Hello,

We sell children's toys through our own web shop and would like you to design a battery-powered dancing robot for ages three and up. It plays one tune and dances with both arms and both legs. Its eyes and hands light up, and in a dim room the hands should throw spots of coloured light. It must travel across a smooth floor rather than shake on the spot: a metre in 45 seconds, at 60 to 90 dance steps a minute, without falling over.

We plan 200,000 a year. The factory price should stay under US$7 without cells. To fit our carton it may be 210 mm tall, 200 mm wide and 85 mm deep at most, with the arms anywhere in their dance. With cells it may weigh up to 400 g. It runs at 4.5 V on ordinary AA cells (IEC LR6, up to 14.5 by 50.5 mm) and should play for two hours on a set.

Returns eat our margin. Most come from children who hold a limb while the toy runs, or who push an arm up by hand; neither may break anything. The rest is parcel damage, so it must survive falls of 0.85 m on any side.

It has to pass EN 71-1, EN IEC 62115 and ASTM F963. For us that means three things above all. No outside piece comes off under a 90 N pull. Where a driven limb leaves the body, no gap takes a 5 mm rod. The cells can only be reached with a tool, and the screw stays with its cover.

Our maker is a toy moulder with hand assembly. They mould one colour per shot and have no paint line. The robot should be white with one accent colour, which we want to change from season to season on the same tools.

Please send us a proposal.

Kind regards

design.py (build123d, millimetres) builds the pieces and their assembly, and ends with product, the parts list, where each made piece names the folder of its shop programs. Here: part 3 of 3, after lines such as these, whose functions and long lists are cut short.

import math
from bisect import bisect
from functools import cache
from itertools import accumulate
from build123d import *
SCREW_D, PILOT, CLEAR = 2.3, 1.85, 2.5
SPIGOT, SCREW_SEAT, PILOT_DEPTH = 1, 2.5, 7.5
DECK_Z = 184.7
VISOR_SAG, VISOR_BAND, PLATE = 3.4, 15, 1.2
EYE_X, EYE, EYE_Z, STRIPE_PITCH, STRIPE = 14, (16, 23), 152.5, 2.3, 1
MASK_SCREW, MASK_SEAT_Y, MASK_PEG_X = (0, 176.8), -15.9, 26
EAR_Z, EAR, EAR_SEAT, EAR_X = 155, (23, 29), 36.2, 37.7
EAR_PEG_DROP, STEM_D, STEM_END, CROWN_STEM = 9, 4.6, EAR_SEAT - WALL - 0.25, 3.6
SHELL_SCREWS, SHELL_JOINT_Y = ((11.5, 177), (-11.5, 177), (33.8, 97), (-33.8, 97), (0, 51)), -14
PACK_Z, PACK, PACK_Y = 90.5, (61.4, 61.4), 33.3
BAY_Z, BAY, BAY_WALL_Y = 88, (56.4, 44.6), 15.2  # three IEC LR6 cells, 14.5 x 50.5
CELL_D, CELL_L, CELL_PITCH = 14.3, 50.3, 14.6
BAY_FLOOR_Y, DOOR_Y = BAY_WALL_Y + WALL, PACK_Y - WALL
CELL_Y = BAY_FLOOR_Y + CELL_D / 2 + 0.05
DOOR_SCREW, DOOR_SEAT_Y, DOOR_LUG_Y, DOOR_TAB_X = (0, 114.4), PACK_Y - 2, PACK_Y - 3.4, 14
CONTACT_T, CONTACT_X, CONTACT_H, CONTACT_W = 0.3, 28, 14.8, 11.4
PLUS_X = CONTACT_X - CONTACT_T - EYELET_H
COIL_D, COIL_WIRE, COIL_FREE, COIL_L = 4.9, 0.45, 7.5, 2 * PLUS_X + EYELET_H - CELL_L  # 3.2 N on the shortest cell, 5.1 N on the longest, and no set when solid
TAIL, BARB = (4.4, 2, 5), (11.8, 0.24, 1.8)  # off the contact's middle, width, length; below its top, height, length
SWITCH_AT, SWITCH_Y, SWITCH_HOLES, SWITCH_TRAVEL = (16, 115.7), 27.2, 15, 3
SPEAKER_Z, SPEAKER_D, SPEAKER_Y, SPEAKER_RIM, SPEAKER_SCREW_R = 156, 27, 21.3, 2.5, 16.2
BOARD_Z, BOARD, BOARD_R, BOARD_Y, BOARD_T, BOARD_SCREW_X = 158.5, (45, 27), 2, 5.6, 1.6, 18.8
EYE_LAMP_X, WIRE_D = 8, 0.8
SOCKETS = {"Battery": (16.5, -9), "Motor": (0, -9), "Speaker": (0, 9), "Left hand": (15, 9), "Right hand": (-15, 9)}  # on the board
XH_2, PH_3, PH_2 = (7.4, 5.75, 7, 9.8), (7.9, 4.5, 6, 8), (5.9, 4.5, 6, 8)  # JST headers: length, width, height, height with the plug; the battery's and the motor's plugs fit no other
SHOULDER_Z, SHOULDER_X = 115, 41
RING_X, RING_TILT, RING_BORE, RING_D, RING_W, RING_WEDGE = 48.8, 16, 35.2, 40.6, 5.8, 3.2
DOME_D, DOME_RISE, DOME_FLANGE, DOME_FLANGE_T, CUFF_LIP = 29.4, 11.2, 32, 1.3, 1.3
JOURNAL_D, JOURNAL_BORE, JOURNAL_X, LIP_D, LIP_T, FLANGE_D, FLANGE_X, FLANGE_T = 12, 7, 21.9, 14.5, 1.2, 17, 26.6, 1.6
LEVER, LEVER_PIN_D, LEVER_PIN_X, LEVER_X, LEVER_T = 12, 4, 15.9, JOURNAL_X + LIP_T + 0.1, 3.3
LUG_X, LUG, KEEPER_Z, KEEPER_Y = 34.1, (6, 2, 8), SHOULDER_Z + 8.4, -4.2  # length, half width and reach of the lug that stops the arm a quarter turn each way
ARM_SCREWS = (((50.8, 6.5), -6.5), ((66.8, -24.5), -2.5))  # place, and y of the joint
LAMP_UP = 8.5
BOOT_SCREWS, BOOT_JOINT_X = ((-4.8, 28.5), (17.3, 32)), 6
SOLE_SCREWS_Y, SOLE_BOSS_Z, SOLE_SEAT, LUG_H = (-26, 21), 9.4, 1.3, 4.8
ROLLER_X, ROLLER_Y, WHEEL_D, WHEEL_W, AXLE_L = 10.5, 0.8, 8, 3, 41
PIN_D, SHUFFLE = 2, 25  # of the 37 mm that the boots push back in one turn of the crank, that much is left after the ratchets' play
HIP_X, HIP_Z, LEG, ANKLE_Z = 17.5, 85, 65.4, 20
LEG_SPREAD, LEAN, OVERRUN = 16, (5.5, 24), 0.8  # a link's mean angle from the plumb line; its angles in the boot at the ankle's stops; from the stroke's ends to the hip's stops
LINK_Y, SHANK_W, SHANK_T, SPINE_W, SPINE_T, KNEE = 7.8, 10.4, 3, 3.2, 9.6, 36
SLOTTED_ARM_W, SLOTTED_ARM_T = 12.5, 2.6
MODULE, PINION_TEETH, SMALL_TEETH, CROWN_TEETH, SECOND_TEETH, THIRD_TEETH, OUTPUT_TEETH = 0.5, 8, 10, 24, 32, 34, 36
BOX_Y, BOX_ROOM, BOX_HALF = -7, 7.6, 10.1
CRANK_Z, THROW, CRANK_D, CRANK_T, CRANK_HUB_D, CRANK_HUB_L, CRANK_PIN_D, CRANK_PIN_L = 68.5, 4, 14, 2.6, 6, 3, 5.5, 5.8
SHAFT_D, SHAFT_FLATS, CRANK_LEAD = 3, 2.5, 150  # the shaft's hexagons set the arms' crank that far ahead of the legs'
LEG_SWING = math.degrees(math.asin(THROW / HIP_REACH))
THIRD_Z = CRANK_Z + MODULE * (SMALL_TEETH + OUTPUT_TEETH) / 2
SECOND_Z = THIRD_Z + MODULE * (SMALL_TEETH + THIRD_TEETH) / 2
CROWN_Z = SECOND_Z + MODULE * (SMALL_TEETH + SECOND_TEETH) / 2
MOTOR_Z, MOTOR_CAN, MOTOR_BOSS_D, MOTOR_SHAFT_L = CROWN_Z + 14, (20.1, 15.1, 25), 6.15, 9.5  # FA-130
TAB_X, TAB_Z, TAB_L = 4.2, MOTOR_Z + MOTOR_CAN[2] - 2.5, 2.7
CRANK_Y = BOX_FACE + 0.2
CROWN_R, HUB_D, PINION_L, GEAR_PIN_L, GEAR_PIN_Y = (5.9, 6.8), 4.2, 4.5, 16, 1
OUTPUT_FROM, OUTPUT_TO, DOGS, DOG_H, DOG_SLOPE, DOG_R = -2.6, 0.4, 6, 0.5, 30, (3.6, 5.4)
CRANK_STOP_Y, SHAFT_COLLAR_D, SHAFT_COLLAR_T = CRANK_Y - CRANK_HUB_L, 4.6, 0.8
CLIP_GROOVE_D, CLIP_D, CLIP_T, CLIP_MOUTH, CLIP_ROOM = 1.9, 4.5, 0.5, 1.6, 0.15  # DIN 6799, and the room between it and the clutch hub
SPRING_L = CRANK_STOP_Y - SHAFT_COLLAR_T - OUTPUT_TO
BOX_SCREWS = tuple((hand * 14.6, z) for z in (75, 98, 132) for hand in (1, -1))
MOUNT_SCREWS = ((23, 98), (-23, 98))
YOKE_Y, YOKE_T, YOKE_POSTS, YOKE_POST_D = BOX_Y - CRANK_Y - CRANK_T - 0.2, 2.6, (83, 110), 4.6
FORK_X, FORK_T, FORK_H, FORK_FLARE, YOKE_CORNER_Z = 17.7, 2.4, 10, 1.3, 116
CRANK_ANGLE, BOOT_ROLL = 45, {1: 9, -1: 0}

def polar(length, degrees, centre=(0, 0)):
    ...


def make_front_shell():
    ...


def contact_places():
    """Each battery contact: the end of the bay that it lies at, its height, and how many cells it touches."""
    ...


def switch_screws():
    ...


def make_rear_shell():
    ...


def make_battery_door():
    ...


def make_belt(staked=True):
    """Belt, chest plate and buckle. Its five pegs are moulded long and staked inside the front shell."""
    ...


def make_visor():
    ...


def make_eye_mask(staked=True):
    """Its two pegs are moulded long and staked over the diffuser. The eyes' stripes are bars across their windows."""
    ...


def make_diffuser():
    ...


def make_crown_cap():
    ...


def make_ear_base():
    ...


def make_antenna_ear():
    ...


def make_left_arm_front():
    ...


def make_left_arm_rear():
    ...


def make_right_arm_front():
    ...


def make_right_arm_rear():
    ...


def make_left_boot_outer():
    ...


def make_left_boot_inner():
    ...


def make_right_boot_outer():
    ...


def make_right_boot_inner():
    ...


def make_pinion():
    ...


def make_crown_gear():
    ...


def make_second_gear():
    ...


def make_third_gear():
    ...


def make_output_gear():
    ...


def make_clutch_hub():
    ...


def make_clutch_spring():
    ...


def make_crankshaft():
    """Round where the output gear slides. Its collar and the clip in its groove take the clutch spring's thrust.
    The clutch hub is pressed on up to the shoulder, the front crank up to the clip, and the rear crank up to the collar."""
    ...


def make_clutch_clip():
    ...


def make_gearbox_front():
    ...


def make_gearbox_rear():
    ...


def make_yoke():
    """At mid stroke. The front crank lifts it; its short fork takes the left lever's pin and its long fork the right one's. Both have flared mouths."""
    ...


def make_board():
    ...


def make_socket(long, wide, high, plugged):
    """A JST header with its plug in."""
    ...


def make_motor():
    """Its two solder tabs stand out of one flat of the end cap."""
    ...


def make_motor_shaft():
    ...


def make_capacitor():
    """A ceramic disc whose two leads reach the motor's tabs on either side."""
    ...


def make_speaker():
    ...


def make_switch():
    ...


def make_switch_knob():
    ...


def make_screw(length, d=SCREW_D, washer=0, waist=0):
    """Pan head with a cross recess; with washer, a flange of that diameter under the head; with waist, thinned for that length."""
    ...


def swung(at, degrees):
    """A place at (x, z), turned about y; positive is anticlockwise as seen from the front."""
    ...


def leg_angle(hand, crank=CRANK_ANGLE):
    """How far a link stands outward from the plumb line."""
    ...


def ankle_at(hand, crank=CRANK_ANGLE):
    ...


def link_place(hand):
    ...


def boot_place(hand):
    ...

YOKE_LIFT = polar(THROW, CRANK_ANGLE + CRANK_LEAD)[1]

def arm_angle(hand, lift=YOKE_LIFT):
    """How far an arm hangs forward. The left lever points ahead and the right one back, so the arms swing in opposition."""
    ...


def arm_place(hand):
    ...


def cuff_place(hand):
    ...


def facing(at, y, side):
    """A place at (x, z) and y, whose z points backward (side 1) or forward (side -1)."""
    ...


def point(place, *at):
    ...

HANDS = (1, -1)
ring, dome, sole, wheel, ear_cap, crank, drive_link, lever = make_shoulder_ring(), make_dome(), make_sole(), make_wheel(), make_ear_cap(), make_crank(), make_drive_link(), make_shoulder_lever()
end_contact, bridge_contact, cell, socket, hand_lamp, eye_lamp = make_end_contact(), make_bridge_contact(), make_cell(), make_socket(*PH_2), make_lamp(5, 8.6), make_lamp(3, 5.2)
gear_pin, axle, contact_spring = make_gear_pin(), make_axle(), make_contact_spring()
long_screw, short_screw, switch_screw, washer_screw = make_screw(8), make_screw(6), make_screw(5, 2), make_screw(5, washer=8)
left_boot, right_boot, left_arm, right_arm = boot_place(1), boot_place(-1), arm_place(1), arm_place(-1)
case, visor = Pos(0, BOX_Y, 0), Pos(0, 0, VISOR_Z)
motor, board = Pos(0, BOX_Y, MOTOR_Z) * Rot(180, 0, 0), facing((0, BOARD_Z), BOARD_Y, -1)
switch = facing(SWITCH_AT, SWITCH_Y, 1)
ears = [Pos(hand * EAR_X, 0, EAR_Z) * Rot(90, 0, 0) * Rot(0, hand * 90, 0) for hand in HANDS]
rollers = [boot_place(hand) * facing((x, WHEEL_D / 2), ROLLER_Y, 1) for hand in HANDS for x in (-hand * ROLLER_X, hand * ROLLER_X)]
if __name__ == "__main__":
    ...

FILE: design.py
    contacts = [Location(Plane((end * CONTACT_X, BAY_FLOOR_Y + CONTACT_H, z), x_dir=(0, 0, end), z_dir=(-end, 0, 0))) for end, z, cells in contact_places()]
    cell_rows = [(way, BAY_Z + k * CELL_PITCH) for k, way in ((1, 1), (0, -1), (-1, 1))]
    cells = [Pos(way * (PLUS_X - CELL_L), CELL_Y, z) * Rot(0, 90 * way, 0) for way, z in cell_rows]
    coils = [place * Pos(0, 0, -COIL_L) for place in cells]
    shaft, rear_crank = case * swung((0, CRANK_Z), CRANK_ANGLE + CRANK_LEAD / 2), case * swung((0, CRANK_Z), CRANK_ANGLE) * facing((0, 0), CRANK_Y, 1)

    assembly = Compound(children=[
        Location() * make_rear_shell(),  # Rear shell-1
        Location() * make_front_shell(),  # Front shell-1
        Location() * make_belt(),  # Belt-1
        visor * make_visor(),  # Visor-1
        visor * make_eye_mask(),  # Eye mask-1
        visor * make_diffuser(),  # Diffuser-1
        Pos(0, 0, DECK_Z) * make_crown_cap(),  # Crown cap-1
        Location() * make_antenna_ear(),  # Antenna ear-1
        Location() * make_ear_base(),  # Ear base-1
        *[place * ear_cap for place in ears],  # Ear cap
        Location() * make_battery_door(),  # Battery door-1
        *[place * end_contact for place in contacts[::3]],  # End contact
        *[place * bridge_contact for place in contacts[1:3]],  # Bridge contact
        *[place * contact_spring for place in coils],  # Contact spring
        *[place * cell for place in cells],  # Cell
        switch * make_switch(),  # Switch-1
        switch * Pos(-SWITCH_TRAVEL / 2, 0, 0) * make_switch_knob(),  # Switch knob-1
        facing((0, SPEAKER_Z), SPEAKER_Y, -1) * make_speaker(),  # Speaker-1
        board * make_board(),  # Board-1
        board * Pos(*SOCKETS["Battery"], BOARD_T) * make_socket(*XH_2),  # Battery socket-1
        board * Pos(*SOCKETS["Motor"], BOARD_T) * make_socket(*PH_3),  # Motor socket-1
        *[board * Pos(*SOCKETS[name], BOARD_T) * socket for name in ("Speaker", "Left hand", "Right hand")],  # Socket
        *[board * Pos(hand * EYE_LAMP_X, EYE_Z - BOARD_Z, BOARD_T + 4) * eye_lamp for hand in HANDS],  # Eye lamp
        case * make_gearbox_rear(),  # Gearbox rear-1
        case * make_gearbox_front(),  # Gearbox front-1
        motor * make_motor(),  # Motor-1
        motor * make_motor_shaft(),  # Motor shaft-1
        facing((0, TAB_Z), BOX_Y - MOTOR_CAN[1] / 2 - 1.3, 1) * make_capacitor(),  # Capacitor-1
        Pos(0, BOX_Y, MOTOR_Z - MOTOR_SHAFT_L) * make_pinion(),  # Pinion-1
        case * Pos(0, 0, CROWN_Z) * make_crown_gear(),  # Crown gear-1
        case * Pos(0, 0, SECOND_Z) * make_second_gear(),  # Second gear-1
        case * Pos(0, 0, THIRD_Z) * make_third_gear(),  # Third gear-1
        *[case * facing((0, z), GEAR_PIN_Y - GEAR_PIN_L / 2, 1) * gear_pin for z in (CROWN_Z, SECOND_Z, THIRD_Z)],  # Gear pin
        shaft * make_output_gear(),  # Output gear-1
        shaft * make_clutch_hub(),  # Clutch hub-1
        shaft * facing((0, 0), OUTPUT_TO, 1) * make_clutch_spring(),  # Clutch spring-1
        shaft * facing((0, 0), 0, 1) * make_crankshaft(),  # Crankshaft-1
        shaft * facing((0, 0), -CRANK_STOP_Y, 1) * make_clutch_clip(),  # Clutch clip-1
        rear_crank * crank,  # Crank-1
        case * swung((0, CRANK_Z), CRANK_ANGLE + CRANK_LEAD) * facing((0, 0), -CRANK_Y, -1) * crank,  # Crank-2
        Pos(0, 0, YOKE_LIFT) * make_yoke(),  # Yoke-1
        *[link_place(hand) * drive_link for hand in HANDS],  # Drive link
        left_boot * make_left_boot_outer(),  # Left boot outer-1
        left_boot * make_left_boot_inner(),  # Left boot inner-1
        right_boot * make_right_boot_outer(),  # Right boot outer-1
        right_boot * make_right_boot_inner(),  # Right boot inner-1
        *[boot_place(hand) * sole for hand in HANDS],  # Sole
        *[place * axle for place in rollers],  # Axle
        *[place * Rot(turn, 0, 0) * Pos(0, 0, AXLE_L / 2) * Rot(180, 0, 0) * wheel for place in rollers for turn in (0, 180)],  # Wheel
        left_arm * make_left_arm_front(),  # Left arm front-1
        left_arm * make_left_arm_rear(),  # Left arm rear-1
        right_arm * make_right_arm_front(),  # Right arm front-1
        right_arm * make_right_arm_rear(),  # Right arm rear-1
        *[arm_place(hand) * Rot(0, 0, 90 - 90 * hand) * swung((RING_X, 0), -RING_TILT) * ring for hand in HANDS],  # Shoulder ring
        *[arm_place(hand) * Location(Plane((hand * (LEVER_X + LEVER_T / 2), 0, 0), x_dir=(0, -hand, 0), z_dir=(-hand, 0, 0))) * lever for hand in HANDS],  # Shoulder lever
        *[cuff_place(hand) * Pos(0, 0, CUFF_LIP + 0.05) * dome for hand in HANDS],  # Dome
        *[cuff_place(hand) * Pos(0, 0, LAMP_UP + 1) * Rot(180, 0, 90) * hand_lamp for hand in HANDS],  # Hand lamp
        *[facing(at, SHELL_JOINT_Y + SCREW_SEAT, 1) * long_screw for at in SHELL_SCREWS],  # Shell screw
        *[arm_place(hand) * facing((hand * x, z), joint + SCREW_SEAT, 1) * long_screw for hand in HANDS for (x, z), joint in ARM_SCREWS],  # Arm screw
        *[boot_place(hand) * Pos(hand * (BOOT_JOINT_X - SCREW_SEAT), *at) * Rot(0, -90 * hand, 0) * long_screw for hand in HANDS for at in BOOT_SCREWS],  # Boot screw
        *[boot_place(hand) * Pos(0, y, SOLE_BOSS_Z - SOLE_SEAT) * Rot(180, 0, 0) * short_screw for hand in HANDS for y in SOLE_SCREWS_Y],  # Sole screw
        *[case * facing(at, -SCREW_SEAT, -1) * long_screw for at in BOX_SCREWS],  # Gearbox screw
        *[case * facing(at, BOX_ROOM, -1) * long_screw for at in MOUNT_SCREWS],  # Mount screw
        *[board * Pos(hand * BOARD_SCREW_X, 0, BOARD_T) * long_screw for hand in HANDS],  # Board screw
        facing(MASK_SCREW, MASK_SEAT_Y + PLATE, 1) * short_screw,  # Mask screw-1
        facing(DOOR_SCREW, DOOR_SEAT_Y, 1) * make_screw(7, waist=2),  # Door screw-1
        *[facing(at, SWITCH_Y - 0.5, -1) * switch_screw for at in switch_screws()],  # Switch screw
        *[facing((0, z), YOKE_Y - YOKE_T - 0.2, -1) * washer_screw for z in YOKE_POSTS],  # Yoke screw
        rear_crank * Pos(THROW, 0, CRANK_T + CRANK_PIN_L) * washer_screw,  # Crank screw-1
        *[facing((hand * LUG_X, KEEPER_Z), KEEPER_Y, -1) * washer_screw for hand in HANDS],  # Keeper screw
        *[facing((0, SPEAKER_Z + way * SPEAKER_SCREW_R), SPEAKER_Y - SPEAKER_RIM, -1) * washer_screw for way in (1, -1)],  # Speaker screw
        *[place * Pos(0, 0, STEM_END - EAR_X) * Rot(180, 0, 0) * washer_screw for place in ears],  # Ear screw
        Pos(0, 0, DECK_Z - CROWN_STEM) * Rot(180, 0, 0) * washer_screw,  # Crown screw-1
    ])

    WHITE, TEAL, BLACK, NATURAL = "#f2f2f2 plastic", "#0fb0b4 plastic", "#18181a plastic", "#ece8dc plastic"
    MOULDED = {("ABS", WHITE): ["Rear shell", "Front shell", "Battery door", "Ear base", "Left arm front", "Left arm rear", "Right arm front", "Right arm rear",
                                "Left boot outer", "Left boot inner", "Right boot outer", "Right boot inner"],
               ("ABS", TEAL): ["Belt", "Crown cap", "Ear cap", "Shoulder ring", "Sole"], ("acetal (POM)", TEAL): ["Drive link"],
               ("ABS", BLACK): ["Eye mask", "Gearbox rear", "Gearbox front"], ("PP", WHITE): ["Antenna ear"],
               ("PC", "#08080c smoked clear"): ["Visor"], ("PC", "clear"): ["Dome"], ("PC", "#1428ff plastic"): ["Diffuser"],  # the diffuser is milky blue and lets the light through
               ("acetal (POM)", NATURAL): ["Pinion", "Second gear", "Output gear", "Wheel", "Shoulder lever"], ("PA6", NATURAL): ["Crown gear", "Third gear", "Clutch hub", "Crank"], ("acetal (POM)", BLACK): ["Yoke"]}
    made = lambda name, material, finish: {"folder": name.lower().replace(" ", "_"), "material": material, "finish": finish}
    pieces = {name: made(name, *kind) for kind, names in MOULDED.items() for name in names}
    pieces["Belt"]["set"] = pieces["Eye mask"]["set"] = True
    pieces |= {name: made(name, "steel DC01", "nickel") for name in ("End contact", "Bridge contact")}
    pieces |= {name: made(name, "cold-heading steel C10C", "zinc steel") for name in ("Crankshaft", "Axle")}
    pieces |= {"Clutch spring": made("Clutch spring", "spring steel", "zinc steel"), "Contact spring": made("Contact spring", "spring steel", "nickel"), "Board": made("Board", "FR4", "green")}
    special_screw = lambda name, start, end: {"bought": name, "material": "steel", "finish": "zinc steel", "grams": 0.35,
                                              "threads": [{"male": True, "d": SCREW_D, "pitch": -1, "from": [0, 0, -start], "to": [0, 0, -end]}]}
    MOTOR, SWITCH = "130-size brushed DC motor 4.5 V 0.3 A, 9000 rpm at 0.8 mN m, knurled shaft", "slide switch of SS12F15 size, 8 mm knob, 6 V 1 A"
    pieces |= {**{f"{name} screw": {"bought": "TAPPING 2.3x8"} for name in ("Shell", "Arm", "Boot", "Gearbox", "Mount", "Board")},
               **{f"{name} screw": {"bought": "TAPPING 2.3x6"} for name in ("Sole", "Mask")}, "Switch screw": {"bought": "TAPPING 2x5"},
               **{f"{name} screw": special_screw("washer-head tapping screw 2.3x5, 8 mm washer", 0, 5) for name in ("Yoke", "Crank", "Keeper", "Speaker", "Ear", "Crown")},
               "Door screw": special_screw("captive tapping screw 2.3x7 with a waisted shank", 2, 7),
               "Gear pin": {"bought": f"ISO2338 {PIN_D}x{GEAR_PIN_L}"}, "Clutch clip": {"bought": f"DIN6799 {CLIP_GROOVE_D}"}, "Cell": {"bought": "CELL AA", "grams": 23},
               "Motor": {"bought": MOTOR, "material": "steel", "finish": "zinc steel", "grams": 16}, "Motor shaft": {"bought": MOTOR, "material": "steel", "finish": "steel", "grams": 0.7},
               "Switch": {"bought": SWITCH, "material": "steel", "finish": "nickel", "grams": 0.8}, "Switch knob": {"bought": SWITCH, "material": "PA6", "finish": BLACK, "grams": 0.2},
               "Speaker": {"bought": "speaker 27 mm 8 ohm 0.5 W", "material": "steel", "finish": "zinc steel", "grams": 5},
               **{name: {"bought": f"JST {kind} keyed header with its plug, {amps} A", "material": "PA6", "finish": NATURAL, "grams": grams}
                  for name, kind, amps, grams in (("Battery socket", "XH 2-way", 3, 0.35), ("Motor socket", "PH 3-way", 2, 0.25), ("Socket", "PH 2-way", 2, 0.2))},
               "Capacitor": {"bought": "ceramic disc capacitor 100 nF 50 V", "finish": "#d08a30 plastic", "grams": 0.1},
               "Eye lamp": {"bought": "LED 3", "finish": "blue clear"}, "Hand lamp": {"bought": "LED 5", "finish": "clear"}}  # the hand lamps are the kind that cycles its own colours

    copies = lambda name, *numbers: [f"{name}-{k}" for k in numbers]
    SIDES = (("left", "Left", 1, 1), ("right", "Right", -1, 2))
    X, Y, Z, FRONT = [1, 0, 0], [0, 1, 0], [0, 0, 1], [0, -1, 0]
    bodies = {"trunk": ["Rear shell-1"], "rotor": ["Motor shaft-1", "Pinion-1"], "crown gear": ["Crown gear-1"], "second gear": ["Second gear-1"], "third gear": ["Third gear-1"],
              "crank": ["Crankshaft-1", "Output gear-1", "Clutch hub-1", "Clutch spring-1", "Clutch clip-1", "Crank-1", "Crank-2", "Crank screw-1"], "yoke": ["Yoke-1"], "switch": ["Switch knob-1"]}
    # The output gear turns with the crank only through the clutch's dogs; when a limb is held it backs off 0.5 mm against the spring and slips
    # An arm turns with its lever only through the jaws' noses; turned by hand it slips, and stays where it is put
    hinge = lambda name, on, moves, at, axis, **more: {"name": name, "type": "hinge", "on": on, "moves": moves, "at": at, "axis": axis, **more}
    crank_pin = lambda angle, y: [polar(THROW, angle)[0], y, polar(THROW, angle, (0, CRANK_Z))[1]]
    joints = [hinge("crank", "trunk", "crank", [0, BOX_Y, CRANK_Z], FRONT), hinge("third gear", "trunk", "third gear", [0, BOX_Y, THIRD_Z], FRONT),
              hinge("second gear", "trunk", "second gear", [0, BOX_Y, SECOND_Z], FRONT), hinge("crown gear", "trunk", "crown gear", [0, BOX_Y, CROWN_Z], FRONT),
              hinge("rotor", "trunk", "rotor", [0, BOX_Y, MOTOR_Z], Z),
              {"name": "yoke", "type": "slide", "on": "trunk", "moves": "yoke", "at": [0, YOKE_Y, YOKE_POSTS[0]], "axis": Z, "range": [-THROW - YOKE_LIFT, THROW - YOKE_LIFT]},
              {"name": "switch", "type": "slide", "on": "trunk", "moves": "switch", "at": point(switch, 0, 0, 0), "axis": X, "range": [0, SWITCH_TRAVEL], "holds_by": ["Switch-1", "Switch knob-1"]}]
    loops = [{"type": "slot", "between": ["yoke", "crank"], "at": crank_pin(CRANK_ANGLE + CRANK_LEAD, YOKE_Y - YOKE_T / 2), "axis": Y, "along": X}]
    on_board, sprung = ["Battery socket-1", "Motor socket-1", *copies("Socket", 1, 2, 3), *copies("Eye lamp", 1, 2)], ["Bridge contact-1", "Bridge contact-2", "End contact-2"]
    joins = [["Belt-1", "Front shell-1", "stake"], ["Eye mask-1", "Diffuser-1", "stake"], ["Pinion-1", "Motor shaft-1", "press"], ["Capacitor-1", "Motor-1", "solder"],
             *([name, "Crankshaft-1", "press"] for name in ("Clutch hub-1", "Crank-1", "Crank-2")), ["Clutch clip-1", "Crankshaft-1", "snap"],
             *([name, "Board-1", "solder"] for name in on_board), *([f"Contact spring-{k}", name, "solder"] for k, name in enumerate(sprung, 1)),
             *([f"Wheel-{k}", f"Axle-{(k + 1) // 2}", "press"] for k in range(1, 9))]
    stops = [{"joint": "switch", "at": at, "between": ["Switch knob-1", "Switch-1"]} for at in (0, SWITCH_TRAVEL)]
    ankle_turn = lambda hand, lean: leg_angle(hand) - BOOT_ROLL[hand] - lean
    for side, Side, hand, k in SIDES:
        outward, (ankle_x, ankle_z) = [0, -hand, 0], ankle_at(hand)
        bodies |= {f"{side} leg": [f"Drive link-{k}"],
                   f"{side} boot": [f"{Side} boot outer-1", f"{Side} boot inner-1", f"Sole-{k}", *copies("Boot screw", 2 * k - 1, 2 * k), *copies("Sole screw", 2 * k - 1, 2 * k)],
                   f"{side} arm": [f"{Side} arm front-1", f"{Side} arm rear-1", f"Shoulder ring-{k}", f"Shoulder lever-{k}", f"Dome-{k}", f"Hand lamp-{k}", *copies("Arm screw", 2 * k - 1, 2 * k)]}
        joints += [hinge(f"{side} hip", "trunk", f"{side} leg", [hand * HIP_X, LINK_Y, HIP_Z], outward, range=[LEG_SPREAD + way * LEG_SWING - leg_angle(hand) for way in (-1, 1)]),
                   hinge(f"{side} ankle", f"{side} leg", f"{side} boot", [ankle_x, LINK_Y, ankle_z], outward, range=[ankle_turn(hand, lean) for lean in LEAN[::-1]], holds_by="load", lifted=True),
                   hinge(f"{side} shoulder", "trunk", f"{side} arm", [hand * SHOULDER_X, 0, SHOULDER_Z], [hand, 0, 0], range=sorted(hand * (arm_angle(hand) - arm_angle(hand, way * THROW)) for way in (-1, 1)))]
        stops += [{"joint": f"{side} ankle", "at": ankle_turn(hand, lean), "between": [f"Drive link-{k}", f"{Side} boot {half}-1"]} for lean, half in zip(LEAN, ("outer", "inner"))]
        pin = crank_pin(CRANK_ANGLE, LINK_Y + hand * SLOTTED_ARM_T / 2)
        loops += [{"type": "slot", "between": [f"{side} leg", "crank"], "at": pin, "axis": Y, "along": list(Vector(pin[0] - hand * HIP_X, 0, pin[2] - HIP_Z).normalized())},
                  {"type": "slot", "between": ["yoke", f"{side} arm"], "at": point(arm_place(hand), hand * FORK_X, -hand * LEVER, 0), "axis": X, "along": Y}]
        joins += [[f"Shoulder ring-{k}", f"{Side} arm {half}-1", "glue"] for half in ("front", "rear")]  # solvent cement
        joins += [[f"Shoulder lever-{k}", f"{Side} arm {half}-1", "snap"] for half in ("front", "rear")]
        for n, where in ((2 * k - 1, "inner"), (2 * k, "outer")):
            bodies[f"{side} {where} roller"] = [f"Axle-{n}", *copies("Wheel", 2 * n - 1, 2 * n)]
            joints.append(hinge(f"{side} {where} roller", f"{side} boot", f"{side} {where} roller", point(rollers[n - 1], 0, 0, 0), Y))

    put = lambda names, way, travel, **more: {"put": [names] if isinstance(names, str) else names, "from": way, "travel": travel, **more}
    towards = lambda place, *way: [round(b - a, 4) for a, b in zip(point(place, 0, 0, 0), point(place, *way))]
    order = [{"put": ["Rear shell-1"]}, put("End contact-1", Y, 30)]
    for k, (name, (way, _)) in enumerate(zip(sprung, cell_rows), 1):
        order += [{"group": f"contact {k}", "steps": [{"put": [name]}, put(f"Contact spring-{k}", [way, 0, 0], 10)]}, put(f"@contact {k}", Y, 30)]
    order += [put(["Switch-1", "Switch knob-1"], FRONT, 60), put(copies("Switch screw", 1, 2), FRONT, 60),
             put("Speaker-1", FRONT, 60), put(copies("Speaker screw", 1, 2), FRONT, 60),
             {"group": "board", "steps": [{"put": ["Board-1"]}, put(on_board, FRONT, 15)]},
             put("@board", FRONT, 40), put(copies("Board screw", 1, 2), FRONT, 40),
             {"group": "motor", "steps": [{"put": ["Motor-1", "Motor shaft-1"]}, put("Pinion-1", [0, 0, -1], 10), put("Capacitor-1", FRONT, 10)]},
             {"group": "clutch", "steps": [{"put": ["Crankshaft-1"]}, put("Clutch spring-1", FRONT, 20), put("Output gear-1", FRONT, 20), put("Clutch hub-1", FRONT, 20),
                                           put("Clutch clip-1", towards(shaft, -1, 0, 0), 10)]}]
    for side, Side, hand, k in SIDES:
        arm, boot = arm_place(hand), boot_place(hand)
        inward, down, ring_axis = towards(boot, -hand, 0, 0), towards(boot, 0, 0, -1), towards(arm * swung((0, 0), -hand * RING_TILT), -9 * hand, 0, 0)
        order += [*({"group": f"roller {n}", "steps": [{"put": [f"Axle-{n}"]}, put(f"Wheel-{2 * n - 1}", Y, 10), put(f"Wheel-{2 * n}", FRONT, 10)]} for n in (2 * k - 1, 2 * k)),
                  {"group": f"{side} sole", "steps": [{"put": [f"Sole-{k}"]}, *(put(f"@roller {n}", towards(boot, *Z), 30) for n in (2 * k - 1, 2 * k))]},
                  {"group": f"{side} leg", "steps": [{"put": [f"{Side} boot outer-1"]}, put(f"Drive link-{k}", inward, 40), put(f"{Side} boot inner-1", inward, 30),
                                                    put(copies("Boot screw", 2 * k - 1, 2 * k), inward, 30), put(f"@{side} sole", down, 30), put(copies("Sole screw", 2 * k - 1, 2 * k), down, 15)]},
                  {"group": f"{side} arm", "steps": [{"put": [f"{Side} arm front-1"]}, put([f"Dome-{k}", f"Hand lamp-{k}"], towards(arm, *Y), 40), put(f"{Side} arm rear-1", towards(arm, *Y), 40),
                                                    put(copies("Arm screw", 2 * k - 1, 2 * k), towards(arm, *Y), 30), {"put": [f"Shoulder ring-{k}"], "path": [ring_axis, [-40 * hand, 0, 0]]},
                                                    put(f"Shoulder lever-{k}", towards(arm, 0, -hand, 0), 20)]}]
    order += [{"group": "drive", "steps": [{"put": ["Gearbox front-1"]}, put("@clutch", Y, 30), put("Crank-2", FRONT, 15),
                                           put(copies("Gear pin", 1, 2, 3), Y, 25), put("@motor", Y, 25), put("Third gear-1", Y, 25), put("Crown gear-1", Y, 25), put("Second gear-1", Y, 25),
                                           put("Gearbox rear-1", Y, 25), put("Crank-1", Y, 15), put(copies("Gearbox screw", *range(1, 7)), FRONT, 25),
                                           put("@right leg", Y, 70), put("@left leg", Y, 70), put("Crank screw-1", Y, 15)]},
              put("@drive", FRONT, 70), put(copies("Mount screw", 1, 2), FRONT, 40), put("@left arm", FRONT, 60), put("Keeper screw-1", FRONT, 15), put("@right arm", FRONT, 60), put("Keeper screw-2", FRONT, 15),
              put("Yoke-1", FRONT, 45), put(copies("Yoke screw", 1, 2), FRONT, 15)]
    for (side, Side, hand, k), base in zip(SIDES, ("Antenna ear-1", "Ear base-1")):
        order += [{"group": f"{side} ear", "steps": [{"put": [base]}, put(f"Ear cap-{k}", [hand, 0, 0], 15), put(f"Ear screw-{k}", [-hand, 0, 0], 15)]}, put(f"@{side} ear", FRONT, 40)]
    order += [{"group": "crown", "steps": [{"put": ["Crown cap-1"]}, put("Crown screw-1", [0, 0, -1], 10)]}, put("@crown", FRONT, 40),
              {"group": "eyes", "steps": [{"put": ["Diffuser-1"]}, put("Eye mask-1", FRONT, 10)]},
              {"group": "front", "steps": [{"put": ["Front shell-1"]}, put("Belt-1", FRONT, 40), put("Visor-1", Y, 40), put("@eyes", Y, 40), put("Mask screw-1", Y, 40)]},
              put("@front", FRONT, 60), put(copies("Shell screw", *range(1, 6)), Y, 60), *(put(f"Cell-{k}", Y, 25) for k in (1, 3, 2)),
              {"put": ["Battery door-1"], "turn": {"at": [0, PACK_Y, BAY_Z - BAY[1] / 2], "axis": X, "angle": -10}, "path": [[0, 1, 4], [0, 20, 0]]}, put("Door screw-1", Y, 15)]

    def wire(colour, start, end, *stations):
        """28 AWG through stations (body, point); it leaves its first terminal one way and meets its last another."""
        points = [Vector(at) for _, at in stations]
        ways = [Vector(start), *((b - a).normalized() + (c - b).normalized() for a, b, c in zip(points, points[1:], points[2:])), Vector(end)]
        return {"d": WIRE_D, "finish": f"{colour} plastic", "through": [[body, [round(v, 2) for v in at], [round(v, 3) for v in way.normalized()]] for (body, _), at, way in zip(stations, points, ways)]}

    trunk = lambda *points: [("trunk", at) for at in points]
    plug = lambda name, pole, size=PH_2: point(board, SOCKETS[name][0] + pole, SOCKETS[name][1], BOARD_T + size[3])
    tail = lambda k: point(contacts[k], TAIL[0], 1.5 - CONTACT_H - TAIL[2], CONTACT_T)
    switch_pin, tab_y = lambda x: point(switch, x, 0, -8.5), BOX_Y - MOTOR_CAN[1] / 2 - TAB_L + 0.4
    wires = [wire("red", [-1, 0, 0.3], Y, *trunk(tail(0), (22, 12, 109.5), (19.2, 13.8, 114.6), switch_pin(3))),
             wire("red", FRONT, Y, *trunk(switch_pin(0), (15.3, 13.5, 118.5), (14.8, 9, 128), (17, 6, 137.5), (17.75, -4, 140.5), (17.75, -10.5, 145), plug("Battery", 1.25, XH_2))),
             wire("black", [1, 0, 1], Y, *trunk(tail(3), (-25.8, 13.6, 73.5), (-25.8, 13.6, 81), (-24.6, 13.6, 88), (-14, 13, 96), (2, 12, 108), (12, 8.5, 126), (15, 6, 137.5), (15.25, -4, 140.5), (15.25, -10.5, 145), plug("Battery", -1.25, XH_2)))]
    for hand, name, colour in ((1, "Left hand", "yellow"), (-1, "Right hand", "blue")):
        arm, handed = f"{name.split()[0].lower()} arm", lambda *points: [(hand * x, y, z) for x, y, z in points]
        wires += [wire(colour, FRONT, [0, 0, -1], *trunk(plug("Motor", 2 * hand), *handed((3, -10.5, 149), (TAB_X, -15.8, 146), (TAB_X, tab_y, TAB_Z + 4), (TAB_X, tab_y, TAB_Z + 1)))),
                  wire("white", FRONT, Y, *trunk(plug("Speaker", hand), *handed((1.5, -8.5, 171.5), (2.5, -3.5, 175.5), (5, 6, 174.5), (8, 13, 166), (9, SPEAKER_Y - SPEAKER_RIM, SPEAKER_Z + 6))))]
        for pole, colour in ((1, "black"), (-1, "red")):
            y = pole * hand * 0.6
            to_shoulder = handed((19.5, -9, 166.5 + y), (24.8, -4, 165 + y), (25 + y, 6, 162), (22 + y, 11, 154), (19.5 + y, 9, 142), (17.3, 6 + y, 128), (19.9, 2 + y, 122), (20.3, y, 118.5), (JOURNAL_X + 2, y, SHOULDER_Z + 0.5))
            in_arm = [point(arm_place(hand), *at) for at in handed((SHOULDER_X, y, 0), (50, y, -4), (58, y, -11.5), (65, y, -16.5), (72, y, -23), (71, y, -30))]
            wires.append(wire(colour, FRONT, towards(cuff_place(hand), 0, 0, -1), *trunk(plug(name, pole), *to_shoulder), *((arm, at) for at in in_arm), (arm, point(cuff_place(hand), 0, 2 * y, LAMP_UP + 5))))

    level = lambda turn: {f"{side} ankle": ankle_turn(hand, min(leg_angle(hand, CRANK_ANGLE + turn), LEAN[1])) for side, _, hand, _ in SIDES}
    travel = lambda mm: {"roll": mm, "left outer roller": math.degrees(2 * mm / WHEEL_D)}
    dance = [{"move": {"crank": turn, **travel(SHUFFLE * turn / 360), **level(turn)}, "seconds": 0.1, "steady": True} for turn in range(45, 6 * 360 + 1, 45)]

    product = {
        "name": "Dancing toy robot", "yearly": 200000, "pieces": pieces, "bodies": bodies, "joins": joins, "joints": joints, "loops": loops, "order": order,
        "couples": [{"follows": "third gear", "drive": "crank", "ratio": -OUTPUT_TEETH / SMALL_TEETH, "between": ["Third gear-1", "Output gear-1"]},
                    {"follows": "second gear", "drive": "third gear", "ratio": -THIRD_TEETH / SMALL_TEETH, "between": ["Second gear-1", "Third gear-1"]},
                    {"follows": "crown gear", "drive": "second gear", "ratio": -SECOND_TEETH / SMALL_TEETH, "between": ["Crown gear-1", "Second gear-1"]},
                    {"follows": "rotor", "drive": "crown gear", "ratio": CROWN_TEETH / PINION_TEETH, "between": ["Pinion-1", "Crown gear-1"]}],
        "stops": stops,
        "rolls": {"along": X, "wheels": [[roller, *bodies[roller][1:]] for roller in ("left inner roller", "right inner roller", "right outer roller")]},
        "drives": [{"joint": "crank", "by": ["Motor-1", "Motor shaft-1"], "rated": 0.055, "peak": 0.08, "speed": 460}],
        "tools": [{"on": f"Dome-{k}", "at": point(cuff_place(hand), 0, 0, -DOME_RISE), "payload_kg": 0} for _, _, hand, k in SIDES],  # the hands carry nothing
        "springs": [{"copy": "Clutch spring-1", "from": ["crank", [0, BOX_Y + OUTPUT_TO, CRANK_Z]], "to": ["crank", [0, BOX_Y + OUTPUT_TO + SPRING_L, CRANK_Z]]},
                    *({"copy": f"Contact spring-{k}", "from": ["trunk", point(place, 0, 0, 0)], "to": ["trunk", point(place, 0, 0, COIL_L)]} for k, place in enumerate(coils, 1))],
        # One rail: 4.5 V from three AA cells, 0.5 A running, through the slide switch (the stop) and the board's 0.75 A resettable fuse and polarity guard. Red wires: cells, switch, J1; black: cells, J1.
        # Motor: 0.3 A, 1.2 A stalled, from the 5 A MOSFET Q3; yellow and blue wires from J2. Speaker: pulses of 0.35 A either way from the voice chip U1 through the bridge Q1, Q5, Q6, Q7; white wires from J3.
        # Eye lamps on the board, 14 mA each, and hand lamps, 20 mA each, from Q2; a red and black pair from J4 and J5 through each hollow shoulder. No brake, encoder or sensor.
        # Each wire is soldered at its far end and anchored there with a dab of hot melt, which isn't drawn
        "cables": wires,
        "show": [{"move": {"switch": SWITCH_TRAVEL}, "seconds": 0.4}, {"light": True, "seconds": 0.4}, *dance],
        "spec": {"grams": 290, "volts": 4.5, "size": [None, None, 190]},  # the mass, with cells, is an estimate
    }
